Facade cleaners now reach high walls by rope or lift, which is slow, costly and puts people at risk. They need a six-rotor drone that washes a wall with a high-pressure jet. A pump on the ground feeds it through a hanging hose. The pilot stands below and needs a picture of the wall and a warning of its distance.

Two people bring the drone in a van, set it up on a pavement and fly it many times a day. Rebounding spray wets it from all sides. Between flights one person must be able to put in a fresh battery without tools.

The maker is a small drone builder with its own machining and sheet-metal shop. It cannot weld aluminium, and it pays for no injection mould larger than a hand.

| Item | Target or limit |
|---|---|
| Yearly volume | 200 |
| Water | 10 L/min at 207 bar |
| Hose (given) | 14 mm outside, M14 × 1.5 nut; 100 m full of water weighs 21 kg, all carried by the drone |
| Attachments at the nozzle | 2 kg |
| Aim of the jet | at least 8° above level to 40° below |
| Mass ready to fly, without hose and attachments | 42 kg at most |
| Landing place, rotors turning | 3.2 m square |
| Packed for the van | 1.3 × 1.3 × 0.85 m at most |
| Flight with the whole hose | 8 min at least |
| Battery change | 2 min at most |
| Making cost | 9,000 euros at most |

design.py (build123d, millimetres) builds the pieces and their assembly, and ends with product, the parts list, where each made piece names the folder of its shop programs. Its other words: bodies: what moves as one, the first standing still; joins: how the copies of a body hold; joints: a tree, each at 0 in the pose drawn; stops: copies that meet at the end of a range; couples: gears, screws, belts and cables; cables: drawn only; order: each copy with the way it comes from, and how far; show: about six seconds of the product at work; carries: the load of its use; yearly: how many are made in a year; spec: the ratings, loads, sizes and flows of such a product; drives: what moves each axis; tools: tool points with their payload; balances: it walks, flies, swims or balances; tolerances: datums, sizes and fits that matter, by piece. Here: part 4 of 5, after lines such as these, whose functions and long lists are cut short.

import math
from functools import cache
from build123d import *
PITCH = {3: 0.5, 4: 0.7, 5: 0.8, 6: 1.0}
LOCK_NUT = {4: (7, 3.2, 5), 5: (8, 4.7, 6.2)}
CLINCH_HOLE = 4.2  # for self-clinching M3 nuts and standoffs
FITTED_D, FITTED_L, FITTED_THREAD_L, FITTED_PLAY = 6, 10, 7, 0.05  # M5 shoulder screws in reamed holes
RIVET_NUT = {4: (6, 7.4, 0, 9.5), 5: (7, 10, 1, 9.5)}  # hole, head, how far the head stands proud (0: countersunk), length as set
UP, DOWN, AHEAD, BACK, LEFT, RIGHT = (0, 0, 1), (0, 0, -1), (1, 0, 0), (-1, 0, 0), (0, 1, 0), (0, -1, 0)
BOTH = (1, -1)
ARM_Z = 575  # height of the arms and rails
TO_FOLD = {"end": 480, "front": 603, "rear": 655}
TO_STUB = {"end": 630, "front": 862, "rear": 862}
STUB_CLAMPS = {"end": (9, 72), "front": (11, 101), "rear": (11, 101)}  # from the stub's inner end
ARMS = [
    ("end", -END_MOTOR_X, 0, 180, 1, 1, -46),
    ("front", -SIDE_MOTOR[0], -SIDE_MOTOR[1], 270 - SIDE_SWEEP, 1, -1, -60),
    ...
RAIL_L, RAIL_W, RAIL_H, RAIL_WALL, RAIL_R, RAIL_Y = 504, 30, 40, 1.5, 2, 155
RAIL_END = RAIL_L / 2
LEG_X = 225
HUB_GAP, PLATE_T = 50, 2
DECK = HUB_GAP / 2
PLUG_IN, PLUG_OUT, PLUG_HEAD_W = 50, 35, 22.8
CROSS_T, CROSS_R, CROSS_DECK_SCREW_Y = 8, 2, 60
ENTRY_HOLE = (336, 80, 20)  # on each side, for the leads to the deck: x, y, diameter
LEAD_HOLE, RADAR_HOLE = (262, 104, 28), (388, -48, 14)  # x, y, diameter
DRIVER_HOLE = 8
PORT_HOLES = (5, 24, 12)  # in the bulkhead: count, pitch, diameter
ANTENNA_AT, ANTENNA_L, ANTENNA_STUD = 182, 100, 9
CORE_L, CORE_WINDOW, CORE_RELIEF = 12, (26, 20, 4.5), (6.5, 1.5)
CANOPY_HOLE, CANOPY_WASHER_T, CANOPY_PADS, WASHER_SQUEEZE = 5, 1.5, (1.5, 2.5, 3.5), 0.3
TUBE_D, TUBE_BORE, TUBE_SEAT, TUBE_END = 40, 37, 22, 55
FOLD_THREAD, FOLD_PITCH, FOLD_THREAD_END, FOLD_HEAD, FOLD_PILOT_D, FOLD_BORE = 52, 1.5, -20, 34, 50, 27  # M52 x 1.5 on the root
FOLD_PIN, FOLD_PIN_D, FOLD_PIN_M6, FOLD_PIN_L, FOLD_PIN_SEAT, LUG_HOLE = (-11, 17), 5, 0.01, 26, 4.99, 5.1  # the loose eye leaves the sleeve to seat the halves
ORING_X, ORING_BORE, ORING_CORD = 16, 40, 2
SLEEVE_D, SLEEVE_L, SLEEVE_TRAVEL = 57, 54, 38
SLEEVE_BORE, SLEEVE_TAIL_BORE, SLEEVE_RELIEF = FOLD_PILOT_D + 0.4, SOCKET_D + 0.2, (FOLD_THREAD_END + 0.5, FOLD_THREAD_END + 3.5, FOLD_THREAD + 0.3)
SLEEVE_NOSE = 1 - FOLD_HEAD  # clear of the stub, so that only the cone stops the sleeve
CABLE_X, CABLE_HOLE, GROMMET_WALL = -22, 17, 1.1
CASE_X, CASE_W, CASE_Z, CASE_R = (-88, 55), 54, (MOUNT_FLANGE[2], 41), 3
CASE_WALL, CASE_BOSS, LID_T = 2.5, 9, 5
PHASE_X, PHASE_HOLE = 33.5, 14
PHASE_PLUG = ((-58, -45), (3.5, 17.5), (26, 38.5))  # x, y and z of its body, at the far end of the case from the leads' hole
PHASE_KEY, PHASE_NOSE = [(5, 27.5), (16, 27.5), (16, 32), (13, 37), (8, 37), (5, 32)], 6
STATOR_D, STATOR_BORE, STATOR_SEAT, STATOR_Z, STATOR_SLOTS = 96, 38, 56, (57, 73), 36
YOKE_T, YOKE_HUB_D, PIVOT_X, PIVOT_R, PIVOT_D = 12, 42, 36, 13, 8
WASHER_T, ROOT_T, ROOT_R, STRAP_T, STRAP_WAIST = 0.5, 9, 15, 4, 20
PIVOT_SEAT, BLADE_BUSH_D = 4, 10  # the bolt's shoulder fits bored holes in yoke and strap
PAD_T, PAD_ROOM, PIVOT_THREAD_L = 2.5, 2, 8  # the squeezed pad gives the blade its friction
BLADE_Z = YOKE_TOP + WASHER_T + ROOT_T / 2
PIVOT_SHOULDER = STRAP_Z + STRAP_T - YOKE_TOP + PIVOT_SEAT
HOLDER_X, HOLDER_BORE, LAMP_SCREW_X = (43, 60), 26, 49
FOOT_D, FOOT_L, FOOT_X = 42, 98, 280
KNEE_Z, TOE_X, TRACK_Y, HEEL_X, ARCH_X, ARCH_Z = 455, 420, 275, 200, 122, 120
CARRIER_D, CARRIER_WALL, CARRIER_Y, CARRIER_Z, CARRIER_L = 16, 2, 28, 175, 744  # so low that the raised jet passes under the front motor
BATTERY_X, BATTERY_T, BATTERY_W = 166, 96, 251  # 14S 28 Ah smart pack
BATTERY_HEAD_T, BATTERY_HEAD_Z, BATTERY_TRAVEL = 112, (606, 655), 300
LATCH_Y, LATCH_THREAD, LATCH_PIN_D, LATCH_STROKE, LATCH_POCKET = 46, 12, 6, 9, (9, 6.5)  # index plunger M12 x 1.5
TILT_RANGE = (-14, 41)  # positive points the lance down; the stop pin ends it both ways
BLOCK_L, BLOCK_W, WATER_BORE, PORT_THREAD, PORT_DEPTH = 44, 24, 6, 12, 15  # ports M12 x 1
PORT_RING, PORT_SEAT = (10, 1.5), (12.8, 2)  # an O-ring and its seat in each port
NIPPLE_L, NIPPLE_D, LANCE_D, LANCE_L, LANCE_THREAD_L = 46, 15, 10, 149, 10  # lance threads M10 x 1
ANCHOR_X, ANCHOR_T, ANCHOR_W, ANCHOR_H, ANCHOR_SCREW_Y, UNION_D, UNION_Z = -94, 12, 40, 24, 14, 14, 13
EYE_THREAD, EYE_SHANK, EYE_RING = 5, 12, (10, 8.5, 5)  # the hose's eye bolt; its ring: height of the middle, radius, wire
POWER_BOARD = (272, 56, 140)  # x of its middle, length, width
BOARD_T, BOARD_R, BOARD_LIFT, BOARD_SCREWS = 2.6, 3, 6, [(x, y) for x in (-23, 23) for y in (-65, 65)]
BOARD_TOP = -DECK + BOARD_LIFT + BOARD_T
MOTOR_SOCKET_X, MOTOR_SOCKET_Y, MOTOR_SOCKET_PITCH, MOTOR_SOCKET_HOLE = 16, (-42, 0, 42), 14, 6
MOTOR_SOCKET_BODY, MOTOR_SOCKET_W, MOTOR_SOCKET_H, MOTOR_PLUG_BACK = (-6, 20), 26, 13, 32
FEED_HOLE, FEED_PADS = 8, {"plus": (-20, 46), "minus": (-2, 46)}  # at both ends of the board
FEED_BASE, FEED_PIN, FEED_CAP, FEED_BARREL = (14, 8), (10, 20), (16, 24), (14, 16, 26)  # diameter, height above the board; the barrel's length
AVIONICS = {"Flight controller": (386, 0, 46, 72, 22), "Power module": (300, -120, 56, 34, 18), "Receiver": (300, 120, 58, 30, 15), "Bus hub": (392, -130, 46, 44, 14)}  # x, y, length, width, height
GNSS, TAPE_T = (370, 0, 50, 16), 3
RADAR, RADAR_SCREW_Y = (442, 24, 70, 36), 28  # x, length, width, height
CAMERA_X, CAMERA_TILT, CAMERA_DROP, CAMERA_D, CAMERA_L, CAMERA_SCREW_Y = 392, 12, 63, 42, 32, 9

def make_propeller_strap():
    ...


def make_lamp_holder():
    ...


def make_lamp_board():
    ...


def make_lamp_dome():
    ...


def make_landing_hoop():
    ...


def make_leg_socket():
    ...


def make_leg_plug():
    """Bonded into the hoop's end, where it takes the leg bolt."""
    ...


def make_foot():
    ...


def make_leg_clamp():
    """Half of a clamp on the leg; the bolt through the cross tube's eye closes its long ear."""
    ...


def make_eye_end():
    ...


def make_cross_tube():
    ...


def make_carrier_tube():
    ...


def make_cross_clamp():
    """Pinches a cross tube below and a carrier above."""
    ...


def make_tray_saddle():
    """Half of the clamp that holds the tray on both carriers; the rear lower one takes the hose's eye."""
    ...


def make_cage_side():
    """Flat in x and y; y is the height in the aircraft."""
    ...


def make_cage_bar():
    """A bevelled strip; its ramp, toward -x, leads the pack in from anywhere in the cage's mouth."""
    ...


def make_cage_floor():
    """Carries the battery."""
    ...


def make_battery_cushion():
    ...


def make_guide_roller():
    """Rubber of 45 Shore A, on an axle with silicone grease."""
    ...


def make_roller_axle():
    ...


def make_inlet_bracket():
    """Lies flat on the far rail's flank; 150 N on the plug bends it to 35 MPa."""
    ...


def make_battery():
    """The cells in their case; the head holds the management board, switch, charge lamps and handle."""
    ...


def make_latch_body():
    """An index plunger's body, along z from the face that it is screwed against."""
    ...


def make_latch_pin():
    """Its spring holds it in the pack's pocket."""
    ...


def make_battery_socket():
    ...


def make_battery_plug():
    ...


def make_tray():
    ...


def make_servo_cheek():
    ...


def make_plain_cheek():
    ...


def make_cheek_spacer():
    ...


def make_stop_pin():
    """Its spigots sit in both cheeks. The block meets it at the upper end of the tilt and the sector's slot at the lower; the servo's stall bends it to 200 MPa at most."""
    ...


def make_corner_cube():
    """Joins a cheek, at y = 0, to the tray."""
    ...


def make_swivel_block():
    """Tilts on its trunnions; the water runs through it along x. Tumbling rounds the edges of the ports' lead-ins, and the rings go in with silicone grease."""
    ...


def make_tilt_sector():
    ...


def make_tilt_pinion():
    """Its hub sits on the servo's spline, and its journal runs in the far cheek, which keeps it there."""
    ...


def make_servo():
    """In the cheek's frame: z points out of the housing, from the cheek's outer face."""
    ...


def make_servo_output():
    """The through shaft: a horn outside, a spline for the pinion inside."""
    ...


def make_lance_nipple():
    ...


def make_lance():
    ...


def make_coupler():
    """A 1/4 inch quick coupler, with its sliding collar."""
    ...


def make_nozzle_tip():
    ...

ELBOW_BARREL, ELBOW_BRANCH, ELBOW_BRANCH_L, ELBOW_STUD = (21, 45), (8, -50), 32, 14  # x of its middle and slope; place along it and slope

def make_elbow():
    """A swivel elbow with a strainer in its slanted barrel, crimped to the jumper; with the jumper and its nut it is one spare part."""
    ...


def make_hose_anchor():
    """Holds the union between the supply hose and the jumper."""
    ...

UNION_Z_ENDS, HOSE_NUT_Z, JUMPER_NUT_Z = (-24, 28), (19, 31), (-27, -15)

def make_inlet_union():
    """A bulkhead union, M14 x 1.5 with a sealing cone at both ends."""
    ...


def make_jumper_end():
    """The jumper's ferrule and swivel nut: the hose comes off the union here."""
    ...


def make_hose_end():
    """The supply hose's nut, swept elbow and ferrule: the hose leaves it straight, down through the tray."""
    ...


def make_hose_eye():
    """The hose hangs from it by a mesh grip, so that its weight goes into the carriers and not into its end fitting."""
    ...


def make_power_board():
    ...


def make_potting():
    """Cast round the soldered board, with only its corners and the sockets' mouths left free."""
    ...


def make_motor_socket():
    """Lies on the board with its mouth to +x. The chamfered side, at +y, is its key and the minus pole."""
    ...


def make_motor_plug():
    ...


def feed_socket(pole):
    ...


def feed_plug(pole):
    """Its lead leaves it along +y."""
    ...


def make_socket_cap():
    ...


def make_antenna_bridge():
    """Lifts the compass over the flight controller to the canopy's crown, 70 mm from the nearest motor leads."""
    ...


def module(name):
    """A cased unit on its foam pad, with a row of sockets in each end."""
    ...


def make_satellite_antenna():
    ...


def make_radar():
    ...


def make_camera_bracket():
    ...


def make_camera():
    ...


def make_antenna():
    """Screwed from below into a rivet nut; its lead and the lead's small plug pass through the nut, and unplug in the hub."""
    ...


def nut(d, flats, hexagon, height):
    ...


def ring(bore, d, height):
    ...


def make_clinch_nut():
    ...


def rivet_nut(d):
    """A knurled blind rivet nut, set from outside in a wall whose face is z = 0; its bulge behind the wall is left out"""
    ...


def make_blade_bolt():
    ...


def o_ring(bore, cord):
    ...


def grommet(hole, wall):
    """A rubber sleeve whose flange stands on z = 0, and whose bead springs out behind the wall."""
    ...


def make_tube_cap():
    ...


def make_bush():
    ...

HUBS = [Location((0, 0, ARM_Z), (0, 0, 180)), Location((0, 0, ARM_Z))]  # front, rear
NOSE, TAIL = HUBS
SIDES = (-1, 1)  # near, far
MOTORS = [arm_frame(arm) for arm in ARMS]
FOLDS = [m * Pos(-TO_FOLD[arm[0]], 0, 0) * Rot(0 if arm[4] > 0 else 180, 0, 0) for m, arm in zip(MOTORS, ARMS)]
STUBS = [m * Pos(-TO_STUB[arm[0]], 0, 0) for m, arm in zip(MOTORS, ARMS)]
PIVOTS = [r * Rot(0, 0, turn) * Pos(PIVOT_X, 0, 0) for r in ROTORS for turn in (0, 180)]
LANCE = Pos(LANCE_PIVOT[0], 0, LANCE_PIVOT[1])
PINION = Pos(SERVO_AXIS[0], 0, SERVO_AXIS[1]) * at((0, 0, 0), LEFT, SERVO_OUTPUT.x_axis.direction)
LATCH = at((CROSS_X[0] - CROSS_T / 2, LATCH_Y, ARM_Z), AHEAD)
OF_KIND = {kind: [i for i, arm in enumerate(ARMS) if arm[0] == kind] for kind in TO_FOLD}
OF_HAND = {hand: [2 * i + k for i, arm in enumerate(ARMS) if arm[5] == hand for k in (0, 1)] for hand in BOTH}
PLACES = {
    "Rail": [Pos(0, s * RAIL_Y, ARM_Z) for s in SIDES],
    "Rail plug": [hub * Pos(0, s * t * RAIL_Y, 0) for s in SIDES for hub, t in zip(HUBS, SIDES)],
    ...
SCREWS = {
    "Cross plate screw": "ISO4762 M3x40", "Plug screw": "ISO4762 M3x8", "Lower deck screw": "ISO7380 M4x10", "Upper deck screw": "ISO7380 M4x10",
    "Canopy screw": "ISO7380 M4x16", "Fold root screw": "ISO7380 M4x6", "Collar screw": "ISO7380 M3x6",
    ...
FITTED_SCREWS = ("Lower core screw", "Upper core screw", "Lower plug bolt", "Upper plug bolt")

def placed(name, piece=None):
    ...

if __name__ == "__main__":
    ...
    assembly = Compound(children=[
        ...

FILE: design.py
        *placed("Blade bush", ring(PIVOT_D + 0.03, BLADE_BUSH_D + 0.04, ROOT_T - 0.2)),  # Blade bush
        *placed("Blade pad", ring(PIVOT_D + 0.2, 24, PAD_T)),  # Blade pad
        *placed("Propeller strap", make_propeller_strap()),  # Propeller strap
        *placed("Blade bolt", make_blade_bolt()),  # Blade bolt
        *placed("Lamp holder", make_lamp_holder()),  # Lamp holder
        *placed("Lamp screw"),  # Lamp screw
        *placed("Lamp board", make_lamp_board()),  # Lamp board
        *placed("Lamp dome", make_lamp_dome()),  # Lamp dome
        *placed("Leg socket", make_leg_socket()),  # Leg socket
        *placed("Leg socket screw"),  # Leg socket screw
        *placed("Leg plug", make_leg_plug()),  # Leg plug
        *placed("Leg bolt"),  # Leg bolt
        *placed("Landing hoop", make_landing_hoop()),  # Landing hoop
        *placed("Foot", make_foot()),  # Foot
        *placed("Leg clamp", make_leg_clamp()),  # Leg clamp
        *placed("Leg clamp screw"),  # Leg clamp screw
        *placed("Leg clamp bolt"),  # Leg clamp bolt
        *placed("Leg clamp nut", nut(5, *LOCK_NUT[5])),  # Leg clamp nut
        *placed("Eye end", make_eye_end()),  # Eye end
        *placed("Cross tube", make_cross_tube()),  # Cross tube
        *placed("Cross clamp", make_cross_clamp()),  # Cross clamp
        *placed("Cross clamp screw"),  # Cross clamp screw
        *placed("Carrier tube", make_carrier_tube()),  # Carrier tube
        *placed("Tube cap", make_tube_cap()),  # Tube cap
        *placed("Tray saddle", make_tray_saddle()),  # Tray saddle
        *placed("Saddle bolt"),  # Saddle bolt
        *placed("Saddle nut", nut(4, *LOCK_NUT[4])),  # Saddle nut
        *placed("Cage side", make_cage_side()),  # Cage side
        *placed("Cage bar", make_cage_bar()),  # Cage bar
        *placed("Cage screw"),  # Cage screw
        *placed("Cage floor", make_cage_floor()),  # Cage floor
        *placed("Floor screw"),  # Floor screw
        *placed("Battery cushion", make_battery_cushion()),  # Battery cushion
        *placed("Guide roller", make_guide_roller()),  # Guide roller
        *placed("Roller axle", make_roller_axle()),  # Roller axle
        *placed("Axle screw"),  # Axle screw
        *placed("Inlet bracket", make_inlet_bracket()),  # Inlet bracket
        *placed("Rail nut", rivet_nut(4)),  # Rail nut
        *placed("Inlet bracket screw"),  # Inlet bracket screw
        *placed("Socket nut", make_clinch_nut()),  # Socket nut
        *placed("Battery socket", make_battery_socket()),  # Battery socket
        *placed("Socket screw"),  # Socket screw
        *placed("Battery plug", make_battery_plug()),  # Battery plug
        *placed("Battery", make_battery()),  # Battery
        *placed("Latch body", make_latch_body()),  # Latch body
        *placed("Latch pin", make_latch_pin()),  # Latch pin
        *placed("Tray", make_tray()),  # Tray
        *placed("Servo cheek", make_servo_cheek()),  # Servo cheek
        *placed("Plain cheek", make_plain_cheek()),  # Plain cheek
        *placed("Cheek spacer", make_cheek_spacer()),  # Cheek spacer
        *placed("Spacer screw"),  # Spacer screw
        *placed("Corner cube", make_corner_cube()),  # Corner cube
        *placed("Cube screw"),  # Cube screw
        *placed("Tray screw"),  # Tray screw
        *placed("Pivot bush", make_bush()),  # Pivot bush
        *placed("Swivel block", make_swivel_block()),  # Swivel block
        *placed("Port ring", o_ring(*PORT_RING)),  # Port ring
        *placed("Tilt sector", make_tilt_sector()),  # Tilt sector
        *placed("Sector screw"),  # Sector screw
        *placed("Servo", make_servo()),  # Servo
        *placed("Servo output", make_servo_output()),  # Servo output
        *placed("Servo screw"),  # Servo screw
        *placed("Stop pin", make_stop_pin()),  # Stop pin
        *placed("Stop screw"),  # Stop screw
        *placed("Tilt pinion", make_tilt_pinion()),  # Tilt pinion
        *placed("Lance nipple", make_lance_nipple()),  # Lance nipple
        *placed("Lance", make_lance()),  # Lance
        *placed("Quick coupler", make_coupler()),  # Quick coupler
        *placed("Nozzle tip", make_nozzle_tip()),  # Nozzle tip
        *placed("Swivel elbow", make_elbow()),  # Swivel elbow
        *placed("Hose anchor", make_hose_anchor()),  # Hose anchor
        *placed("Inlet union", make_inlet_union()),  # Inlet union
        *placed("Union nut", nut(UNION_D, 21, 7, 7)),  # Union nut
        *placed("Jumper end", make_jumper_end()),  # Jumper end
        *placed("Hose end", make_hose_end()),  # Hose end
        *placed("Hose eye", make_hose_eye()),  # Hose eye
        *placed("Power board", make_power_board()),  # Power board
        *placed("Board standoff", ring(3, CLINCH_HOLE, PLATE_T + BOARD_LIFT)),  # Board standoff
        *placed("Board screw"),  # Board screw
        *placed("Motor socket", make_motor_socket()),  # Motor socket
        *placed("Motor plug", make_motor_plug()),  # Motor plug
        *placed("Plus socket", feed_socket(1)),  # Plus socket
        *placed("Minus socket", feed_socket(-1)),  # Minus socket
        *placed("Plus plug", feed_plug(1)),  # Plus plug
        *placed("Minus plug", feed_plug(-1)),  # Minus plug
        *placed("Socket cap", make_socket_cap()),  # Socket cap
        *placed("Potting", make_potting()),  # Potting
        *placed("Flight controller", module("Flight controller")),  # Flight controller
        *placed("Power module", module("Power module")),  # Power module
        *placed("Receiver", module("Receiver")),  # Receiver
        *placed("Bus hub", module("Bus hub")),  # Bus hub
        *placed("Satellite antenna", make_satellite_antenna()),  # Satellite antenna
        *placed("Antenna bridge", make_antenna_bridge()),  # Antenna bridge
        *placed("Bridge screw"),  # Bridge screw
        *placed("Bridge nut", make_clinch_nut()),  # Bridge nut
        *placed("Lead grommet", grommet(LEAD_HOLE[2], PLATE_T)),  # Lead grommet
        *placed("Small grommet", grommet(PHASE_HOLE, LID_T)),  # Small grommet
        *placed("Deck grommet", grommet(RADAR_HOLE[2], PLATE_T)),  # Deck grommet
        *placed("Radar", make_radar()),  # Radar
        *placed("Radar screw"),  # Radar screw
        *placed("Bracket nut", make_clinch_nut()),  # Bracket nut
        *placed("Camera bracket", make_camera_bracket()),  # Camera bracket
        *placed("Bracket screw"),  # Bracket screw
        *placed("Camera", make_camera()),  # Camera
        *placed("Camera screw"),  # Camera screw
        *placed("Antenna", make_antenna()),  # Antenna
        *placed("Antenna nut", rivet_nut(5)),  # Antenna nut
    ])


# ================================================================ the product
AL, STRONG_AL, SHEET_AL, TUBE_AL = "aluminium 6061-T6", "aluminium 7075-T6", "aluminium 5052-H32", "aluminium 6063-T6"
BLACK, BRIGHT = "#1b1c1f anodised aluminium", "aluminium"


def made(name, material=AL, finish=BLACK, **more):
    return {name: {"folder": name.lower().replace(" ", "_"), "material": material, "finish": finish, **more}}


def bought(name, what, finish, grams=None, **more):
    return {name: {"bought": what, "finish": finish, **({"grams": grams} if grams else {}), **more}}


def thread(male, d, pitch, start, end):
    return {"male": male, "d": d, "pitch": pitch, "from": list(start), "to": list(end)}


def copies(name, part=0, parts=1):
    """The names of a piece's copies, or of one of so many equal shares of them."""
    count = len(PLACES[name]) // parts
    return [f"{name}-{part * count + k + 1}" for k in range(count)]


def place_of(copy):
    name, _, number = copy.rpartition("-")
    return PLACES[name][int(number) - 1]


def point(frame, p=(0, 0, 0)):
    return [round(v, 3) for v in (frame * Pos(*p)).position]


def way(frame, direction=UP):
    return [round(v, 5) for v in (frame * Pos(*direction)).position - frame.position]


def of_kind(i, piece):
    return f"{ARMS[i][0].capitalize()} {piece}-{OF_KIND[ARMS[i][0]].index(i) + 1}"


def blade_copy(k):
    hand = ARMS[k // 2][5]
    return f"{'Left' if hand > 0 else 'Right'} blade-{OF_HAND[hand].index(k) + 1}"


def of_arm(i, *names):
    return [copy for name in names for copy in copies(name, i, len(ARMS))]


MOTOR_NAME = "frameless outrunner motor 9616, 100 rpm/V, 52 V, 4.5 kW peak"
SERVO_NAME = "waterproof through-shaft servo, 5.5 N m, 270 degrees, 25-tooth spline, 7.4 V"
BATTERY_NAME = "smart battery 14S 28 Ah 51.8 V, 280 A and 560 A for 10 s, with protection, thermistor, switch, latch pocket and QS12 lead"
LATCH_NAME = "stainless index plunger M12 x 1.5, pin 6, stroke 9, with rest position, spring 6 to 25 N"
NOZZLE_NAME = "1/4 inch quick coupler with straight-jet tip, orifice 1.1 mm, 280 bar"
PIECES = {
    **made("Rail", TUBE_AL), **made("Rail plug"), **made("Rail filler", "phenolic laminate", "#6b4a2b plastic"), **made("Cross plate"), **made("Bulkhead"), **made("Lower plate"), **made("Upper plate"),
    **made("Nose post", finish=BRIGHT), **made("Root clamp", finish=BRIGHT), **made("Stub core", finish=BRIGHT), **made("Hub web", finish=BRIGHT),
    **made("End stub"), **made("Front stub"), **made("Rear stub"),
    **made("Canopy", "ASA", "#f2e616 plastic"), **made("Canopy seal", "foam", "black rubber"), **made("Deck hatch"), **made("Hatch seal", "foam", "black rubber"),
    **made("Fold root", STRONG_AL, threads=[thread(True, FOLD_THREAD, FOLD_PITCH, (FOLD_THREAD_END, 0, 0), (-FOLD_HEAD, 0, 0))]),
    **made("Arm socket", STRONG_AL), **made("Stop collar"),
    **made("Lock sleeve", threads=[thread(False, FOLD_THREAD, FOLD_PITCH, (SLEEVE_NOSE, 0, 0), (SLEEVE_RELIEF[0], 0, 0))]),
    **made("Motor mount"), **made("Controller case"), **made("Case lid"), **made("Capacitor hood", "ASA", "#1b1c1f plastic"),
    **made("Stator carrier"), **made("Rotor bell"), **made("Motor shaft", "stainless steel 303", "stainless steel"),
    **made("Bearing spacer", "stainless steel 303", "stainless steel"), **made("Propeller yoke"), **made("Propeller strap"),
    **{f"{hand} blade": {"bought": f"36 inch folding propeller blade, {sense}, carbon-filled nylon, rated 4500 rpm", "material": "PA66-CF30", "finish": "#4d525c plastic", "grams": 102}
       for hand, sense in (("Left", "anticlockwise"), ("Right", "clockwise"))},
    **made("Lamp holder"), **made("Lamp board", "FR4", "#9fe6bf plastic"), **made("Lamp dome", "PC", "clear"),
    **made("Landing hoop", TUBE_AL, "#1b1c1f paint"), **made("Leg socket"), **made("Leg plug", finish=BRIGHT), **made("Foot", "rubber EPDM", "black rubber"), **made("Leg clamp"), **made("Eye end"),
    **made("Cross tube"), **made("Carrier tube"), **made("Cross clamp"), **made("Tray saddle"),
    **made("Cage side"), **made("Cage bar"), **made("Cage floor", SHEET_AL), **made("Battery cushion", "rubber EPDM", "black rubber"),
    **made("Guide roller", "rubber EPDM", "#b08a50 rubber"), **made("Roller axle", "stainless steel 303", "stainless steel"), **made("Inlet bracket", SHEET_AL),
    **made("Tray", finish=BRIGHT), **made("Servo cheek"), **made("Plain cheek"), **made("Cheek spacer"), **made("Stop pin", "stainless steel 303", "stainless steel"), **made("Corner cube", finish=BRIGHT),
    **made("Swivel block", "brass C360", "brass", threads=[thread(False, PORT_THREAD, 1, (s * (BLOCK_L / 2 - PORT_SEAT[1]), 0, 0), (s * (BLOCK_L / 2 - PORT_DEPTH), 0, 0)) for s in BOTH]),
    **made("Tilt sector", STRONG_AL), **made("Tilt pinion", "stainless steel 420", "stainless steel"),
    **made("Lance nipple", "brass C360", "brass", threads=[thread(True, PORT_THREAD, 1, (0, 0, 1 - PORT_DEPTH), (0, 0, -PORT_SEAT[1])), thread(False, LANCE_D, 1, (0, 0, NIPPLE_L), (0, 0, NIPPLE_L - LANCE_THREAD_L - 1))]),
    **made("Lance", "stainless steel 316", "stainless steel", threads=[thread(True, LANCE_D, 1, (0, 0, 0), (0, 0, LANCE_THREAD_L + 2)), thread(True, LANCE_D, 1, (0, 0, LANCE_L), (0, 0, LANCE_L - LANCE_THREAD_L - 2))]),
    **made("Hose anchor", finish=BRIGHT), **made("Power board", "FR4", "green plastic"), **made("Camera bracket", SHEET_AL, BRIGHT), **made("Antenna bridge", "PA12", "#1b1c1f plastic"),
    **{name: {"bought": size, "finish": "stainless steel"} for name, size in SCREWS.items()},
    **{name: {"bought": f"low-head shoulder screw {FITTED_D} x {FITTED_L}, M5", "finish": "stainless steel", "material": "stainless steel 304",
              "threads": [thread(True, 5, PITCH[5], (0, 0, -FITTED_L), (0, 0, -FITTED_L - FITTED_THREAD_L))]} for name in FITTED_SCREWS},
    **bought("Fold pin", f"hardened dowel pin ISO 8734, {FOLD_PIN_D} m6 x {FOLD_PIN_L}", "stainless steel", material="stainless steel 420"),
    **bought("Sleeve ring", f"ORING {ORING_BORE}x{ORING_CORD}", "black rubber"), **bought("Port ring", f"ORING {PORT_RING[0]}x{PORT_RING[1]}", "black rubber", material="rubber EPDM"),
    **bought("Leg clamp nut", "ISO7040 M5", "stainless steel"), **bought("Saddle nut", "ISO10511 M4", "stainless steel"),
    **{name: {"bought": f"knurled blind rivet nut M{d}, {head} head", "finish": "stainless steel", "material": "stainless steel 304", "threads": [thread(False, d, PITCH[d], (0, 0, RIVET_NUT[d][2]), (0, 0, -RIVET_NUT[d][3]))]}
       for name, d, head in (("Rail nut", 4, "countersunk"), ("Antenna nut", 5, "flat"))},
    **bought("Hatch nut", "CLINCH M3", "stainless steel"),
    **bought("Union nut", "ISO4035 M14x1.5", "brass"), **bought("Socket nut", "CLINCH M3", "stainless steel"), **bought("Bracket nut", "CLINCH M3", "stainless steel"), **bought("Bridge nut", "CLINCH M3", "stainless steel"),
    **bought("Bearing outer ring", "BEARING 6001 2RS C3", "steel", 15), **bought("Bearing inner ring", "BEARING 6001 2RS C3", "steel", 7),
    **bought("Wave washer", "wave spring washer for a 28 mm bearing seat, free height 2.5, 45 N at 1", "steel", 1, material="stainless spring steel 301", flexible=True),
    **{f"{kind.capitalize()} arm tube": {"bought": f"roll-wrapped carbon tube 40 x 37, cut and drilled to {TO_FOLD[kind] - TUBE_SEAT + TUBE_END}", "material": "carbon fibre", "finish": "#17181b plastic",
                                         "grams": round(0.281 * (TO_FOLD[kind] - TUBE_SEAT + TUBE_END))} for kind in TO_FOLD},
    **bought("Stator", MOTOR_NAME, "copper", 520), **bought("Magnet ring", MOTOR_NAME, "#232427 paint", 200),
    **bought("Speed controller", "potted sensorless motor driver 14S, 80 A, 120 A peak, with phase socket, current telemetry and lamp output", "#2a2d33 plastic", 130),
    **bought("Phase plug", "sealed keyed cable plug, 3 poles of 60 A and 120 A for 10 s, with removable 4 mm contacts", "#e0a800 plastic", 9),
    **bought("Circlip", "DIN 471 retaining ring 12 x 1", "blackened steel", material="spring steel", flexible=True),
    **bought("Blade bolt", f"low-head shoulder screw {PIVOT_D} x {PIVOT_SHOULDER:g}, M6, A2-70, with locking patch", "stainless steel", material="stainless steel 304",
             threads=[thread(True, 6, 1, (0, 0, -PIVOT_SHOULDER), (0, 0, -PIVOT_SHOULDER - PIVOT_THREAD_L))]),
    **bought("Blade bush", f"bronze plain bearing {PIVOT_D} x {BLADE_BUSH_D} x {ROOT_T}", "brass", material="phosphor bronze"),
    **bought("Blade washer", f"PTFE washer 8.2 x 24 x {WASHER_T}", "white plastic", material="PTFE"), **bought("Blade pad", "silicone washer 8.2 x 24 x 2.5", "dark grey rubber", material="silicone"),
    **bought("Sealing washer", "EPDM washer 4 x 10 x 1.5", "light grey rubber", material="rubber EPDM"),
    **{name: {"bought": f"self-adhesive EPDM washer 4 x 10 x {thick}", "finish": "black rubber", "material": "rubber EPDM"} for name, thick in zip(("Thin pad", "Thick pad", "Nose pad"), CANOPY_PADS)},
    **bought("Entry grommet", f"grommet for a {ENTRY_HOLE[2]} mm hole", "black rubber", material="rubber EPDM"), **bought("Vent plug", f"push-in membrane vent for an {DRIVER_HOLE} mm hole, IP67", "black rubber", material="TPE"),
    **bought("Board standoff", f"STANDOFF M3x{PLATE_T + BOARD_LIFT}", "stainless steel"),
    **bought("Pivot bush", "flanged polymer plain bearing 8 x 10 x 5", "dark grey plastic", material="acetal (POM)"),
    **bought("Arm grommet", f"grommet for a {CABLE_HOLE} mm hole", "black rubber", material="rubber EPDM"), **bought("Lead grommet", f"grommet for a {LEAD_HOLE[2]} mm hole", "black rubber", material="rubber EPDM"),
    **bought("Small grommet", f"grommet for a {PHASE_HOLE} mm hole", "black rubber", material="rubber EPDM"), **bought("Tube cap", f"ribbed end plug for tube {CARRIER_D} x {CARRIER_WALL}", "black plastic", material="TPE"),
    **bought("Deck grommet", f"grommet for a {RADAR_HOLE[2]} mm hole in sheet", "black rubber", material="rubber EPDM"),
    **bought("Port plug", f"blanking plug for a {PORT_HOLES[2]} mm hole", "light grey rubber", material="TPE"), **bought("Deck plug", f"blanking plug for a {RADAR_HOLE[2]} mm hole", "black rubber", material="TPE"),
    **bought("Battery", BATTERY_NAME, "#e2e4e8 plastic", 9460), **bought("Battery plug", "QS12 anti-spark plug, 250 A, 500 A for 10 s", "black plastic", 70),
    **bought("Battery socket", "QS12 anti-spark panel socket, 250 A, 500 A for 10 s", "black plastic", 55),
    **bought("Latch body", LATCH_NAME, "stainless steel", 16, material="stainless steel 303", threads=[thread(True, LATCH_THREAD, 1.5, (0, 0, 0), (0, 0, CROSS_T))]),
    **bought("Latch pin", LATCH_NAME, "black plastic", 14, material="stainless steel 303"),
    **bought("Servo", SERVO_NAME, "black plastic", 68), **bought("Servo output", SERVO_NAME, "#22b573 paint", 14),
    **bought("Quick coupler", NOZZLE_NAME, "brass", 48, material="brass CW617N", threads=[thread(False, LANCE_D, 1, (0, 0, 0), (0, 0, LANCE_THREAD_L))]),
    **bought("Nozzle tip", NOZZLE_NAME, "#d8262c plastic", 18, material="stainless steel 304"),
    **bought("Swivel elbow", "high-pressure swivel elbow with strainer, M12 x 1, crimped to the DN4 jumper, 280 bar", "brass", 50, material="brass CW617N", threads=[thread(True, PORT_THREAD, 1, (-PORT_SEAT[1], 0, 0), (-ELBOW_STUD, 0, 0))]),
    **bought("Inlet union", "high-pressure bulkhead union M14 x 1.5, 280 bar", "brass", 60, material="brass CW617N",
             threads=[thread(True, UNION_D, 1.5, (0, 0, 0), (0, 0, UNION_Z_ENDS[0])), thread(True, UNION_D, 1.5, (0, 0, UNION_Z_ENDS[1]), (0, 0, HOSE_NUT_Z[0] - 3))]),
    **bought("Jumper end", "straight hose end DN4 with M14 x 1.5 swivel nut and crimped ferrule, 280 bar", "stainless steel", 26, material="stainless steel 316",
             threads=[thread(False, UNION_D, 1.5, (0, 0, JUMPER_NUT_Z[1]), (0, 0, UNION_Z_ENDS[0]))]),
    **bought("Hose end", "45 degree hose end DN8 with M14 x 1.5 nut and crimped ferrule, 280 bar", "stainless steel", 55, material="stainless steel 316",
             threads=[thread(False, UNION_D, 1.5, (0, 0, HOSE_NUT_Z[0]), (0, 0, UNION_Z_ENDS[1]))]),
    **bought("Hose eye", "eye bolt M5 x 12, working load 60 kg", "stainless steel", material="stainless steel 316", threads=[thread(True, EYE_THREAD, PITCH[EYE_THREAD], (0, 0, 0), (0, 0, -EYE_SHANK))]),
    **bought("Motor socket", "sealed keyed board socket, 2 poles of 70 A and 150 A for 10 s, with 4 signal pins on a flying lead", "#202226 plastic", 16),
    **bought("Motor plug", "sealed keyed cable plug, 2 poles of 70 A and 150 A for 10 s, with 4 signal pins and removable contacts", "#202226 plastic", 14),
    **{f"{pole.capitalize()} {kind}": {"bought": f"sealed single-pole {what}, 10 mm, 250 A and 500 A for 10 s, keyed for {pole}", "finish": finish, "grams": grams}
       for pole, finish in zip(FEED_PADS, ("#c0281e plastic", "black plastic")) for kind, what, grams in (("socket", "board socket", 12), ("plug", "angle plug", 20))},
    **bought("Socket cap", "sealing cap for a 10 mm board socket", "black rubber", material="silicone"),
    **bought("Potting", "heat-conducting polyurethane potting resin, V0, 1 W/m K", "black plastic", 125),
    **bought("Flight controller", "flight controller with two inertial sensors and barometer, 5 V", "#2b3038 plastic", 90),
    **bought("Power module", "power module 14S to 12 V, 7.4 V and 5 V, 110 W, fused outputs", "#202226 plastic", 55),
    **bought("Receiver", "control and video link receiver 2.4 GHz, 12 V", "#202226 plastic", 45), **bought("Bus hub", "CAN bus hub, 12 V", "#202226 plastic", 30),
    **bought("Satellite antenna", "GNSS receiver with compass and status lamp, 5 V", "#202226 plastic", 45),
    **bought("Radar", "24 GHz obstacle radar, 1.5 to 27 m, 12 V", "#202226 plastic", 90, threads=[thread(False, 3, 0.5, (0, s * RADAR_SCREW_Y, 0), (0, s * RADAR_SCREW_Y, -8)) for s in BOTH]),
    **bought("Camera", "camera 1280 x 720, 120 degrees, with 6 W lamp, 12 V", "#161719 plastic", 55, threads=[thread(False, 3, 0.5, (s * CAMERA_SCREW_Y, 0, 0), (s * CAMERA_SCREW_Y, 0, 8)) for s in BOTH]),
    **bought("Antenna", "2.4 GHz rod antenna with hollow M5 stud and MMCX lead", "black plastic", 12, threads=[thread(True, 5, 0.8, (0, 0, 0), (0, 0, -ANTENNA_STUD))]),
}

# ---------------------------------------------------------------- bodies and joints
FOLD_RANGE = {"end": 90, "front": 99, "rear": 99}
BLADE_RANGE = (-115, 115)
SLEEVE_TURNS = math.ceil((SLEEVE_RELIEF[0] - SLEEVE_NOSE) / FOLD_PITCH)  # until it is off the root's thread
BODIES, JOINTS, STOPS, JOINS, DRIVES, STOWED = {"frame": []}, [], [], [], [], {}
for i, arm in enumerate(ARMS):
    n, tube = i + 1, of_kind(i, "arm tube")
    BODIES[f"arm {n}"] = [tube] + of_arm(i, "Arm socket", "Sleeve ring", "Small grommet", "Stop collar", "Collar screw", "Motor mount", "Pinch screw", "Locating screw", "Controller case", "Case screw", "Arm grommet", "Speed controller", "Phase plug", "Case lid",
                                         "Lid screw", "Capacitor hood", "Stator carrier", "Motor screw", "Stator", "Bearing outer ring", "Wave washer", "Lamp holder", "Lamp screw", "Lamp board", "Lamp dome")
    BODIES[f"sleeve {n}"] = of_arm(i, "Lock sleeve")
    BODIES[f"rotor {n}"] = of_arm(i, "Rotor bell", "Magnet ring", "Motor shaft", "Circlip", "Bearing inner ring", "Bearing spacer", "Trim screw", "Propeller yoke", "Yoke screw", "Blade pad", "Propeller strap", "Blade bolt")
    BODIES[f"rotor {n}"] += [washer for layer in (0, 1) for washer in copies("Blade washer", layer * len(ARMS) + i, 2 * len(ARMS))]
    stowed = {f"sleeve {n}.slide": SLEEVE_TRAVEL, f"rotor {n}": (arm[3] - arm[6]) % 180 - 90, f"blade {n}a": 90, f"blade {n}b": -90}
    if (arm[3] - arm[6]) % 360 < 180:
        stowed[f"blade {n}a"], stowed[f"blade {n}b"] = -90, 90
    STOWED |= stowed
    JOINTS += [
        # The sleeve holds the arm spread; folded, the arms are strapped together for transport, and the strap is left out
        {"name": f"fold {n}", "type": "hinge", "on": "frame", "moves": f"arm {n}", "at": point(FOLDS[i], (*FOLD_PIN, 0)), "axis": way(FOLDS[i]), "range": [0, FOLD_RANGE[arm[0]]],
         "after": stowed, "holds_by": [f"Lock sleeve-{n}", f"Fold root-{n}"]},
        # On the arm the sleeve turns and slides; with the arm spread it screws onto the root's thread, which locks itself and draws the cone tight
        {"name": f"sleeve {n}", "type": "turn-slide", "on": f"arm {n}", "moves": f"sleeve {n}", "at": point(FOLDS[i]), "axis": way(FOLDS[i], AHEAD), "range": [0, SLEEVE_TRAVEL],
         "holds_by": [f"Sleeve ring-{n}", f"Lock sleeve-{n}"]},
        {"name": f"rotor {n}", "type": "hinge", "on": f"arm {n}", "moves": f"rotor {n}", "at": point(MOTORS[i], (0, 0, STATOR_Z[0])), "axis": list(UP)},
    ]
    STOPS += [{"joint": f"fold {n}", "at": 0, "between": [f"Arm socket-{n}", f"Fold root-{n}"]}, {"joint": f"sleeve {n}.slide", "at": 0, "between": [f"Lock sleeve-{n}", f"Arm socket-{n}"]},
              {"joint": f"sleeve {n}.slide", "at": SLEEVE_TRAVEL, "between": [f"Lock sleeve-{n}", f"Stop collar-{n}"]}]
    for k, letter in zip((2 * i, 2 * i + 1), "ab"):
        BODIES[f"blade {n}{letter}"] = [blade_copy(k), f"Blade bush-{k + 1}"]
        JOINS.append([f"Blade bush-{k + 1}", blade_copy(k), "press"])
        JOINTS.append({"name": f"blade {n}{letter}", "type": "hinge", "on": f"rotor {n}", "moves": f"blade {n}{letter}", "at": point(PIVOTS[k], (0, 0, BLADE_Z)), "axis": list(UP),
                       "range": list(BLADE_RANGE if arm[5] > 0 else (-BLADE_RANGE[1], -BLADE_RANGE[0])), "holds_by": [f"Blade washer-{len(PIVOTS) + k + 1}", blade_copy(k)]})
    JOINS += [[f"Fold pin-{n}", f"Fold root-{n}", "press"], [f"Fold root-{n}", of_kind(i, "stub"), "glue"], *[[core, of_kind(i, "stub"), "glue"] for core in of_arm(i, "Stub core")],
              [tube, f"Arm socket-{n}", "glue"], [f"Motor mount-{n}", tube, "clamp"], [f"Speed controller-{n}", f"Controller case-{n}", "glue"],
              [f"Capacitor hood-{n}", f"Case lid-{n}", "glue"], [f"Stator-{n}", f"Stator carrier-{n}", "glue"], [f"Magnet ring-{n}", f"Rotor bell-{n}", "press"],
              [f"Arm grommet-{n}", f"Controller case-{n}", "press"], [f"Small grommet-{n}", f"Case lid-{n}", "press"],
              [f"Motor shaft-{n}", f"Rotor bell-{n}", "press"], [f"Circlip-{n}", f"Motor shaft-{n}", "snap"], [f"Lamp board-{n}", f"Lamp holder-{n}", "glue"], [f"Lamp dome-{n}", f"Lamp holder-{n}", "glue"],
              [f"Bearing outer ring-{2 * n - 1}", f"Stator carrier-{n}", "glue"],
              *[[ring_copy, f"Motor shaft-{n}", "press"] for ring_copy in of_arm(i, "Bearing inner ring")]]
    # 13 kgf of thrust at the rated torque and 3000 rpm, 26 kgf at the peak and 4300 rpm
    DRIVES.append({"joint": f"rotor {n}", "by": [f"Stator-{n}", f"Magnet ring-{n}"], "rated": 5, "peak": 10, "speed": 25800, "brake": False})

BODIES |= {
    "lance": [copy for name in ("Swivel block", "Tilt sector", "Sector screw", "Port ring", "Lance nipple", "Lance", "Quick coupler", "Nozzle tip", "Swivel elbow") for copy in copies(name)],
    "servo output": ["Servo output-1", "Tilt pinion-1"],
    "battery": ["Battery-1"], "latch pin": ["Latch pin-1"],
    "near roller": ["Guide roller-1"], "far roller": ["Guide roller-2"],
}
JOINTS += [
    {"name": "lance tilt", "type": "hinge", "on": "frame", "moves": "lance", "at": point(LANCE), "axis": list(RIGHT), "range": list(TILT_RANGE)},
    {"name": "servo", "type": "hinge", "on": "frame", "moves": "servo output", "at": point(PINION), "axis": list(RIGHT)},
    {"name": "battery", "type": "slide", "on": "frame", "moves": "battery", "at": [BATTERY_X, 0, ARM_Z], "axis": list(UP), "range": [0, BATTERY_TRAVEL], "comes_out": True,
     "after": {"battery latch": LATCH_STROKE}, "holds_by": ["Latch pin-1", "Battery-1"]},
    {"name": "battery latch", "type": "slide", "on": "frame", "moves": "latch pin", "at": point(LATCH), "axis": list(BACK), "range": [0, LATCH_STROKE], "holds_by": ["Latch body-1", "Latch pin-1"]},
    *[{"name": name, "type": "hinge", "on": "frame", "moves": name, "at": point(place), "axis": list(AHEAD)} for name, place in zip(("near roller", "far roller"), PLACES["Guide roller"])],
]
STOPS += [{"joint": "battery", "at": 0, "between": ["Battery-1", "Battery cushion-1"]}, *[{"joint": "battery latch", "at": end, "between": ["Latch pin-1", "Latch body-1"]} for end in (0, LATCH_STROKE)],
          {"joint": "lance tilt", "at": TILT_RANGE[0], "between": ["Swivel block-1", "Stop pin-1"]}, {"joint": "lance tilt", "at": TILT_RANGE[1], "between": ["Tilt sector-1", "Stop pin-1"]}]
# 4 to 1 at 90 per cent, from 2.2 N m continuous and 5.5 N m at stall
DRIVES.append({"joint": "lance tilt", "by": ["Servo-1", "Servo output-1"], "rated": 8, "peak": 19, "speed": 75, "brake": False})
JOINS += [
    # Feet, caps and grommets are rubber that is stretched or squeezed into place
    *[[f"Canopy seal-{k}", f"Upper plate-{k}", "glue"] for k in (1, 2)], ["Hatch seal-1", "Deck hatch-1", "glue"], ["Battery cushion-1", "Cage floor-1", "glue"],
    *[[copy, "Upper plate-1", "press"] for copy in copies("Entry grommet") + copies("Vent plug")],
    *[[f"Foot-{k + 1}", f"Landing hoop-{k // 2 + 1}", "press"] for k in range(4)], *[[f"Leg clamp-{k + 1}", f"Landing hoop-{k // 4 + 1}", "clamp"] for k in range(8)],
    *[[f"Leg plug-{k + 1}", f"Landing hoop-{k // 2 + 1}", "glue"] for k in range(4)], *[[f"Eye end-{k + 1}", f"Cross tube-{k % 2 + 1}", "glue"] for k in range(4)],
    *[[f"Cross clamp-{k + 1}", tube, "clamp"] for k in range(4) for tube in (f"Cross tube-{k // 2 + 1}", f"Carrier tube-{k % 2 + 1}")],
    *[[saddle, tube, "clamp"] for saddle in copies("Tray saddle") for tube in copies("Carrier tube")],
    *[[f"Tube cap-{k + 1}", f"Carrier tube-{k // 2 + 1}", "press"] for k in range(4)],
    *[[f"Lead grommet-{k}", f"Lower plate-{k}", "press"] for k in (1, 2)], ["Deck grommet-1", "Lower plate-1", "press"], ["Deck grommet-2", "Upper plate-1", "press"],
    ["Deck plug-1", "Lower plate-2", "press"], *[[plug, "Bulkhead-1", "press"] for plug in copies("Port plug")], *[[f"Rail plug-{k + 1}", f"Rail-{k // 2 + 1}", "glue"] for k in range(4)],
    ["Pivot bush-1", "Servo cheek-1", "press"], ["Pivot bush-2", "Plain cheek-1", "press"], ["Pivot bush-3", "Plain cheek-1", "press"], ["Tilt pinion-1", "Servo output-1", "press"],
    *[[standoff, f"Lower plate-{k + 1}", "press"] for k in (0, 1) for standoff in copies("Board standoff", k, 2)],
    *[[nut_copy, sheet, "press"] for name, sheet in (("Bracket nut", "Lower plate-1"), ("Socket nut", "Inlet bracket-1"), ("Bridge nut", "Upper plate-1"), ("Hatch nut", "Upper plate-1")) for nut_copy in copies(name)],
    *[[f"Rail nut-{k}", "Rail-2", "crimp"] for k in (1, 2)], *[[f"Antenna nut-{k}", f"Front stub-{k}", "crimp"] for k in (1, 2)],
    # Anaerobic sealant on both threads of the lance
    ["Lance-1", "Lance nipple-1", "glue"], ["Quick coupler-1", "Lance-1", "glue"],
    *[[f"Motor socket-{k + 1}", f"Power board-{k // 3 + 1}", "solder"] for k in range(6)],
    *[[f"{pole} socket-{k + 1}", f"Power board-{k // 2 + 1}", "solder"] for pole in ("Plus", "Minus") for k in range(4)], *[[f"Potting-{k}", f"Power board-{k}", "glue"] for k in (1, 2)],
    # The plugs hold by their spring contacts and pull out by hand
    ["Battery plug-1", "Battery socket-1", "press"], *[[f"Motor plug-{k}", f"Motor socket-{k}", "press"] for k in range(1, 7)], *[[f"Phase plug-{k}", f"Speed controller-{k}", "press"] for k in range(1, 7)],
    *[[f"{pole} plug-{k}", f"{pole} socket-{k + 1}", "press"] for pole in ("Plus", "Minus") for k in (1, 2, 3)], ["Socket cap-1", "Plus socket-1", "press"], ["Socket cap-2", "Minus socket-1", "press"],
    # Stuck down by their foam pads
    *[[f"{name}-1", "Upper plate-1", "glue"] for name in AVIONICS], ["Satellite antenna-1", "Antenna bridge-1", "glue"],
]


# ---------------------------------------------------------------- order of assembly
def put(names, direction=UP, travel=40, frame=None, **more):
    names = [names] if isinstance(names, str) else names
    return {"put": list(names), "from": way(frame, direction) if frame else list(direction), "travel": travel, **more}


def along_own_axis(names, travel=None, sense=1):
    """Screws and their like come in along their own axis: one step for each direction."""
    by_way = {}
    for copy in names:
        by_way.setdefault(tuple(way(place_of(copy), (0, 0, sense))), []).append(copy)
    size = SCREWS.get(names[0].rpartition("-")[0])
    return [put(group, direction, travel or int(size.split("x")[1]) + 3) for direction, group in by_way.items()]


def group(name, first, *more):
    return {"group": name, "steps": [{"put": [first]}, *more]}


def stub_steps(i):
    """The stub is laid in the hub; then each core goes in wet, the far one first, and is caught by its lower screw at once."""
    n, m = i + 1, MOTORS[i]
    nuts = [put(f"Antenna nut-{k}", DOWN, 12) for k, j in enumerate(OF_KIND["front"], 1) if j == i]
    cores = []
    for core, depth in zip(of_arm(i, "Stub core")[::-1], STUB_CLAMPS[ARMS[i][0]][::-1]):
        bolt = min(copies("Lower core screw"), key=lambda copy: (place_of(copy).position - place_of(core).position).length)
        cores += [{"put": [core], "path": [way(m, (-depth - CORE_L, 0, 0)), [0, 0, 60]]}, put(bolt, DOWN, 20)]
    return [group(f"stub {n}", of_kind(i, "stub"), *nuts, put(f"Fold root-{n}", AHEAD, 40, m), *along_own_axis(of_arm(i, "Fold root screw")),
                  put(f"Arm socket-{n}", AHEAD, 20, m), put(f"Fold pin-{n}", UP, 45, FOLDS[i]), put(f"Sleeve ring-{n}", AHEAD, 90, m), put(f"Lock sleeve-{n}", AHEAD, 135, m), put(f"Stop collar-{n}", AHEAD, 45, m)),
            put(f"@stub {n}", UP, 60), *cores]


def floor_steps(k):
    """A lower plate is the jig for its rail plugs: they are screwed to it, and go into the rails wet with it."""
    nuts = [] if k else [put(copies("Bracket nut"), UP, 5)]
    return [group(f"floor {k + 1}", f"Lower plate-{k + 1}", put(copies("Board standoff", k, 2), DOWN, 10), *nuts, put(copies("Rail plug")[k::2], UP, 10), *along_own_axis(copies("Lower plug bolt", k, 2), 20)),
            put(f"@floor {k + 1}", AHEAD, PLUG_IN + 10, HUBS[k])]


def arm_steps(i):
    n, m, a, b = i + 1, MOTORS[i], 2 * i + 1, 2 * i + 2
    return [
        group(f"bell {n}", f"Rotor bell-{n}", put(f"Motor shaft-{n}", UP, 55), put(f"Magnet ring-{n}", DOWN, 10), *along_own_axis(of_arm(i, "Trim screw"))),
        group(f"motor {n}", f"Stator carrier-{n}", put([f"Bearing outer ring-{a}", f"Bearing inner ring-{a}"], DOWN, 20), put(f"Bearing spacer-{n}", UP, 30), put(f"Wave washer-{n}", UP, 15),
              put([f"Bearing outer ring-{b}", f"Bearing inner ring-{b}"], UP, 15),
              put(f"Stator-{n}", UP, 30), put(f"@bell {n}", UP, 45), put(f"Circlip-{n}", DOWN, 10), put(f"Case lid-{n}", DOWN, 10), *along_own_axis(of_arm(i, "Motor screw")),
              put(f"Capacitor hood-{n}", UP, 10), put(f"Small grommet-{n}", DOWN, 10)),
        group(f"arm {n}", of_kind(i, "arm tube"), put(f"Motor mount-{n}", AHEAD, 105, m), *along_own_axis(of_arm(i, "Locating screw")), *along_own_axis(of_arm(i, "Pinch screw")),
              put(f"Lamp holder-{n}", AHEAD, 20, m), *along_own_axis(of_arm(i, "Lamp screw")), put(f"Lamp board-{n}", AHEAD, 10, m), put(f"Lamp dome-{n}", AHEAD, 15, m),
              put(f"Controller case-{n}", UP, 10), *along_own_axis(of_arm(i, "Case screw"), 30), put(f"Arm grommet-{n}", UP, 30), put(f"Speed controller-{n}", UP, 30),
              {"put": [f"Phase plug-{n}"], "path": [way(m, (PHASE_NOSE + 1, 0, 0)), [0, 0, 20]]}, put(f"@motor {n}", UP, 25), *along_own_axis(of_arm(i, "Lid screw"))),
        put(f"@arm {n}", AHEAD, 85, m), *along_own_axis(of_arm(i, "Collar screw")),
    ]


ORDER = [
    {"put": ["Cage side-1"]}, put(copies("Cage bar"), LEFT, 10), put(copies("Cross plate"), LEFT, 10), put("Cage side-2", LEFT, 10), *along_own_axis(copies("Cage screw")),
    put("Cage floor-1", DOWN, 25), *along_own_axis(copies("Floor screw")), put("Battery cushion-1", UP, 260),
    *[step for k in (1, 2) for step in (group(f"roller {k}", f"Roller axle-{k}", put(f"Guide roller-{k}", AHEAD, 115)), put(f"@roller {k}", UP, 20))], *along_own_axis(copies("Axle screw")),
    group("rail 1", "Rail-1", put("Rail filler-1", AHEAD, 155)), group("rail 2", "Rail-2", put("Rail filler-2", AHEAD, 155), *along_own_axis(copies("Rail nut"), 12)),
    put("@rail 1", RIGHT, 60), put("@rail 2", LEFT, 60), *floor_steps(0), *floor_steps(1),
    # The screws through the rails are only nipped up until the epoxy has cured
    *along_own_axis(copies("Cross plate screw")), *along_own_axis(copies("Plug screw")), put(copies("Leg socket"), DOWN, 10), *along_own_axis(copies("Leg socket screw")),
    group("inlet", "Inlet bracket-1", put(copies("Socket nut"), DOWN, 5)), put("@inlet", LEFT, 10), *along_own_axis(copies("Inlet bracket screw")), put("Battery socket-1", UP, 20), *along_own_axis(copies("Socket screw")),
    put("Bulkhead-1", UP, 55), put(copies("Nose post") + copies("Hub web"), UP, 55),
    put([*copies("Lead grommet"), "Deck grommet-1"], UP, 55), put("Deck plug-1", DOWN, 10), put(copies("Port plug"), AHEAD, 10),
    put([half for i in range(len(ARMS)) for half in copies("Root clamp", 2 * i + 1, 2 * len(ARMS))], UP, 55),
    *[{"put": copies("Lower deck screw", k, 2), "path": [[0, 0, -13], way(hub, (12, 0, 0))]} for k, hub in enumerate(HUBS)],
    *[step for i in range(len(ARMS)) for step in stub_steps(i)], put(copies("Antenna"), DOWN, 12),
    put("Radar-1", DOWN, 10), *along_own_axis(copies("Radar screw")),
    put("Camera bracket-1", DOWN, 10), *along_own_axis(copies("Bracket screw")), *along_own_axis(["Camera-1"], 10), *along_own_axis(copies("Camera screw")),
    *[step for k in (0, 1) for step in (
        group(f"board {k + 1}", f"Power board-{k + 1}", put([copy for name in ("Motor socket", "Plus socket", "Minus socket") for copy in copies(name, k, 2)], UP, 10), {"put": [f"Potting-{k + 1}"], "in_place": "poured"}),
        put(f"@board {k + 1}", UP, 60))], *along_own_axis(copies("Board screw")), put(copies("Plus plug") + copies("Minus plug") + copies("Socket cap"), UP, 15),
    *[step for k in (1, 2) for step in (group(f"hoop {k}", f"Landing hoop-{k}", *[{"put": [foot], "along": f"Landing hoop-{k}"} for foot in copies("Foot", k - 1, 2)], put(copies("Leg plug", k - 1, 2), UP, 40)),
                                        put(f"@hoop {k}", DOWN, 45))], *along_own_axis(copies("Leg bolt")),
    *[put(half, LEFT, 20, place_of(half)) for half in copies("Leg clamp")], *along_own_axis(copies("Leg clamp screw")),
    *[step for k, s in enumerate(SIDES) for step in (
        group(f"cross tube {k + 1}", f"Cross tube-{k + 1}", put(f"Cross clamp-{2 * k + 1}", RIGHT, 200), put(f"Cross clamp-{2 * k + 2}", LEFT, 200), put(f"Eye end-{k + 1}", RIGHT, 30), put(f"Eye end-{k + 3}", LEFT, 30)),
        put(f"@cross tube {k + 1}", (s * (TOE_X - LEG_X) / (KNEE_Z - FOOT_D / 2), 0, -1), 40))],
    *along_own_axis(copies("Leg clamp bolt")), *along_own_axis(copies("Leg clamp nut"), 10),
    put(copies("Carrier tube"), AHEAD, 760), *along_own_axis(copies("Cross clamp screw")), *along_own_axis(copies("Tube cap"), 15),
    group("nipple", "Lance nipple-1", put("Port ring-1", AHEAD, 16)), group("elbow", "Swivel elbow-1", put("Port ring-2", BACK, 16)),
    group("lance", "Swivel block-1", put("Tilt sector-1", LEFT, 20), *along_own_axis(copies("Sector screw")), put("@nipple", BACK, 20), put("Lance-1", BACK, 15),
          put(["Quick coupler-1", "Nozzle tip-1"], BACK, 15), put("@elbow", AHEAD, 20)),
    group("plain cheek", "Plain cheek-1", put(["Pivot bush-2", "Pivot bush-3"], RIGHT, 10)),
    group("lance housing", "Servo cheek-1", put("Pivot bush-1", LEFT, 10), put(["Servo-1", "Servo output-1"], RIGHT, 50), *along_own_axis(copies("Servo screw")),
          put("Tilt pinion-1", LEFT, 20), put("@lance", LEFT, 30), put(copies("Cheek spacer") + copies("Stop pin"), LEFT, 50), put("@plain cheek", LEFT, 10),
          *along_own_axis(copies("Spacer screw")), *along_own_axis(copies("Stop screw")), put(copies("Corner cube", 0, 2), RIGHT, 10), put(copies("Corner cube", 1, 2), LEFT, 10), *along_own_axis(copies("Cube screw"), 25)),
    group("anchor", "Hose anchor-1", put("Inlet union-1", AHEAD, 60), put("Union nut-1", BACK, 45)),
    group("lance unit", "Tray-1", put("@anchor", UP, 10), put("Jumper end-1", BACK, 12), put("@lance housing", UP, 40), *along_own_axis(copies("Tray screw"))),
    put(copies("Tray saddle", 0, 2), UP, 15), put("@lance unit", UP, 10), put(copies("Tray saddle", 1, 2), DOWN, 15), *along_own_axis(copies("Saddle bolt")), *along_own_axis(copies("Saddle nut"), 10),
    put("Hose eye-1", DOWN, 15),
    *[step for i in range(len(ARMS)) for step in arm_steps(i)],
    *[put(copies("Motor plug", k, 2), AHEAD, 13, hub) for k, hub in enumerate(HUBS)],
    put([half for i in range(len(ARMS)) for half in copies("Root clamp", 2 * i, 2 * len(ARMS))], UP, 15), group("deck", "Upper plate-1", put(copies("Bridge nut") + copies("Hatch nut"), DOWN, 5)), put("@deck", UP, 10), put("Upper plate-2", UP, 10),
    *along_own_axis(copies("Upper core screw") + copies("Upper plug bolt"), 20), *along_own_axis(copies("Upper deck screw")),
    put([f"{name}-1" for name in AVIONICS], UP, 10), put([*copies("Canopy seal"), *copies("Entry grommet"), *copies("Vent plug"), "Deck grommet-2"], UP, 10),
    group("hatch", "Deck hatch-1", put("Hatch seal-1", DOWN, 5)), put("@hatch", UP, 10), *along_own_axis(copies("Hatch screw")),
    put("Antenna bridge-1", UP, 35), *along_own_axis(copies("Bridge screw")), put("Satellite antenna-1", UP, 10),
    *along_own_axis(copies("Thin pad") + copies("Thick pad") + copies("Nose pad"), 10), put(copies("Canopy"), UP, 90), *along_own_axis(copies("Sealing washer"), 10), *along_own_axis(copies("Canopy screw")),
    put(copies("Propeller yoke"), UP, 10), *along_own_axis(copies("Yoke screw")), put(copies("Blade washer", 0, 2), UP, 10),
    *[step for k in range(len(PIVOTS)) for step in (group(f"blade {k + 1}", blade_copy(k), put(f"Blade bush-{k + 1}", UP, 10)), put(f"@blade {k + 1}", UP, 15))],
    put(copies("Blade washer", 1, 2), UP, 10), put(copies("Blade pad"), UP, 10), put(copies("Propeller strap"), UP, 10), put(copies("Blade bolt"), UP, 30),
    put(BODIES["battery"], UP, BATTERY_TRAVEL), put(["Latch body-1", "Latch pin-1"], BACK, 20), put("Battery plug-1", UP, 20),
    {"put": ["Hose end-1"], "path": [[12, 0, 0], [0, 0, -70]]},
]

# ---------------------------------------------------------------- leads and hoses
# 51.8 V (58.8 charged): 70 A in hover, 140 A with all the hose, 210 A with six motors at their rated torque. Battery (280 A; its switch cuts everything)
#   > QS12 plug (250 A) > two 25 mm2 silicone leads > keyed angle plugs (250 A) > rear power board (laid out for 250 A)
#   > angle plugs and two 16 mm2 feeders in the near rail (105 A rated) > front power board. Each board feeds three motor sockets (70 A, 150 A for 10 s).
# Any one motor may take its 103 A peak. The controllers report their currents, and the flight controller holds their sum to 250 A, and that of the front three
#   to the 105 A of their feeders. For seconds the plugs bear 500 A and the pack 560 A; how long the feeders bear more than 105 A has to be found by test.
# Each motor: plug > two 10 AWG silicone leads, twisted through the hub for the compass's sake (35 A rated, 103 A for seconds) > speed controller
#   > phase plug (60 A, 120 A for 10 s) > three PTFE-covered 12 AWG leads > stator; sensorless, no brake. Its signal lead comes from the flight controller, for the rear arms through
#   the far rail, and passes the same socket and plug. The controller's 12 V output lights the lamp board (60 mA).
# Front power board > 5 A fuse (breaks 1500 A) > power module, whose outputs each have a lead: 5 V, 3 A to the flight controller, and from there to the GNSS;
#   12 V, 3 A to the receiver, which feeds the camera, and to the bus hub, which feeds the radar; 7.4 V, 8 A to the tilt servo. The handset disarms the motors; there is no wired stop button.
# Nothing is soldered in the airframe: leads are drawn through on cords with their crimped contacts, which then click into their housings. Grommets are filled with silicone.
# Between the hub plates everything is potted or sealed, and the lower plate drains round its rim. The front deck above is shut by its seal, hatch and grommets, and breathes through two vents.
CABLES = []


def cable(d, finish, *stations):
    """Stations are (body, frame, point, direction)."""
    CABLES.append({"d": d, "finish": finish, "through": [[body, point(frame, p), way(frame, Vector(heading).normalized())] for body, frame, p, heading in stations]})


def on(frame, *stations, body="frame"):
    return [(body, frame, p, heading) for p, heading in stations]


def backward(stations):
    return [(body, frame, p, -Vector(heading)) for body, frame, p, heading in stations[::-1]]


def down_the_arm(i, y, z, x_up):
    """From a stub's mouth through the fold and a slack wave to the speed controller; leads beside the middle are twisted round it in the stub."""
    fold, body = -TO_FOLD[ARMS[i][0]], f"arm {i + 1}"
    run = TO_STUB[ARMS[i][0]] + fold - 24
    quarters = 4 * round(run / TWIST_PITCH) if y else 1
    turn = lambda k: k * math.pi / 2 if y else 0
    twist = [((4 + run * k / quarters, y * math.cos(turn(k)), z + y * math.sin(turn(k))), (run / quarters, -y * math.pi / 2 * math.sin(turn(k)), y * math.pi / 2 * math.cos(turn(k)))) for k in range(1, quarters)]
    wave = [((fold + 110 + 38 * k, y, z + 9 * (-1) ** k), AHEAD) for k in range(8)]
    return [*on(STUBS[i], ((4, y, z), AHEAD), *twist), *on(MOTORS[i], ((fold - 20, y, z), AHEAD)),
            *on(MOTORS[i], ((fold + 20, y, z), AHEAD), *wave, ((CABLE_X - 28, y, z - 4), AHEAD), ((CABLE_X + x_up, y, 16), UP), ((CABLE_X + x_up, y, 32), UP), body=body)]


def entry(side, k):
    """Up through a grommet of the front deck: in one of eight places round its middle, or in the ninth between them."""
    radius = 5.6 * (k < 8)
    x, y = ENTRY_HOLE[0] + radius * math.cos(k * math.pi / 4), side * (ENTRY_HOLE[1] + radius * math.sin(k * math.pi / 4))
    return on(NOSE, ((x, y, DECK - 3), UP), ((x, y, DECK + 3), UP))


def socket_row(name, end, across, rise=0):
    """A place in the row of sockets at a unit's back (-1) or front (1) end."""
    x, y, length = AVIONICS[name][:3]
    return x + end * (length / 2 - 1), y + across, DECK_LEAD_Z + rise


def into_unit(name, k, place):
    """Through the nearer grommet and round to the front of the power module or the receiver; places count outward."""
    side = 1 if AVIONICS[name][1] > 0 else -1
    return [*entry(side, k), *on(NOSE, ((ENTRY_HOLE[0] + 3 + 3 * place, side * (94 + 2 * place), DECK_LEAD_Z + 4), (0, side, 0)), (socket_row(name, 1, side * (3.5 * place - 8)), BACK))]


WORLD, RED, DARK = Location(), "red rubber", "black rubber"
LOCAL_SIDE = (0, 1, -1, 0, 1, -1)  # on which side of its own hub each arm lies
PLUG_BACK = POWER_BOARD[0] + MOTOR_SOCKET_X + MOTOR_PLUG_BACK
TWIST_PITCH, FEED_Y, FEED_Z = 80, FEED_PADS["plus"][1] + FEED_BARREL[2], BOARD_TOP + FEED_BARREL[1]
PLUG_MOUTH, DECK_LEAD_Z = RAIL_END + PLUG_OUT, DECK + PLATE_T + TAPE_T + 7
CONTROLLER_BACK, CONTROLLER_FRONT = (AVIONICS["Flight controller"][0] + s * (AVIONICS["Flight controller"][2] / 2 - 1) for s in SIDES)
SIGNAL_SLOTS, PHASE_POLES = (0, 7, 6, 8, 5, 4), ((7.3, 29.5), (10.5, 35), (13.7, 29.5))
for i, side in enumerate(LOCAL_SIDE):
    hub, body = HUBS[ARMS[i][1] > 0], f"arm {i + 1}"
    middle = side * MOTOR_SOCKET_Y[2]
    for s, colour in zip(SIDES, (RED, DARK)):
        y = middle + s * MOTOR_SOCKET_PITCH / 2
        cable(5.5, colour, *on(hub, ((PLUG_BACK, y, BOARD_TOP + MOTOR_SOCKET_H / 2), AHEAD), *([((352, middle + side + s * 4, -7), AHEAD)] if side else [])), *down_the_arm(i, s * 2.9, -3, 2))
    down = backward(entry(-1, SIGNAL_SLOTS[i]))
    x, y, _ = down[0][2]
    start = [*on(NOSE, ((CONTROLLER_BACK, 4 * i - 28, DECK_LEAD_Z), BACK), ((x, y + 16, DECK_LEAD_Z + 4 + 5 * (y < 1 - ENTRY_HOLE[1])), RIGHT)), *down]
    if hub is NOSE:
        start += on(NOSE, ((318, -72 + 2 * side, 9 + 3.5 * side), (-1, 0.5, 0)), ((301 + 3 * side, middle - 13, 10 + 3.5 * side), (-0.2, 1, 0)))
    else:
        z = 3.4 * side
        start += [*on(NOSE, ((330, -102, 5 + z), (-0.45, -1, -0.25)), ((318, -125, z), (-0.3, -1, 0)), ((PLUG_MOUTH + 4, -RAIL_Y, z), BACK)),
                  *on(TAIL, ((PLUG_MOUTH + 4, RAIL_Y, z), AHEAD), ((318, 125, 6 + z), RIGHT), ((310, middle + 28, 15 - z), (-0.3, -1, 0)))]
    cable(3, "grey rubber", *start, *on(hub, ((POWER_BOARD[0] + MOTOR_SOCKET_X + 8, middle, BOARD_TOP + MOTOR_SOCKET_H), DOWN)))
    cable(3, "grey rubber", *on(hub, ((PLUG_BACK, middle, BOARD_TOP + MOTOR_SOCKET_H - 2.5), AHEAD), *([((352, middle + side, 3), AHEAD)] if side else [])), *down_the_arm(i, 0, 4.5, -4.5))
    for y, (pole_y, pole_z), colour in zip((-4, 0, 4), PHASE_POLES, (RED, "yellow rubber", "blue rubber")):
        channel = [((x, pole_y + 6, pole_z), AHEAD) for x in (-24, 0)]
        cable(3.6, colour, *on(MOTORS[i], ((PHASE_PLUG[0][1], pole_y, pole_z), AHEAD), *channel, ((PHASE_X - 11, y + 5, 28), (1, -0.55, 0)), ((PHASE_X, y, CASE_Z[1] - 1), UP), ((PHASE_X, y, STATOR_Z[0]), UP), body=body))
    cable(2.4, DARK, *on(MOTORS[i], ((CABLE_X + 5.8, 0, 32), DOWN), ((CABLE_X + 5.8, 0, 15), DOWN), ((CABLE_X + 22, 0, 0), AHEAD), ((HOLDER_X[1], 0, 0), AHEAD), body=body))
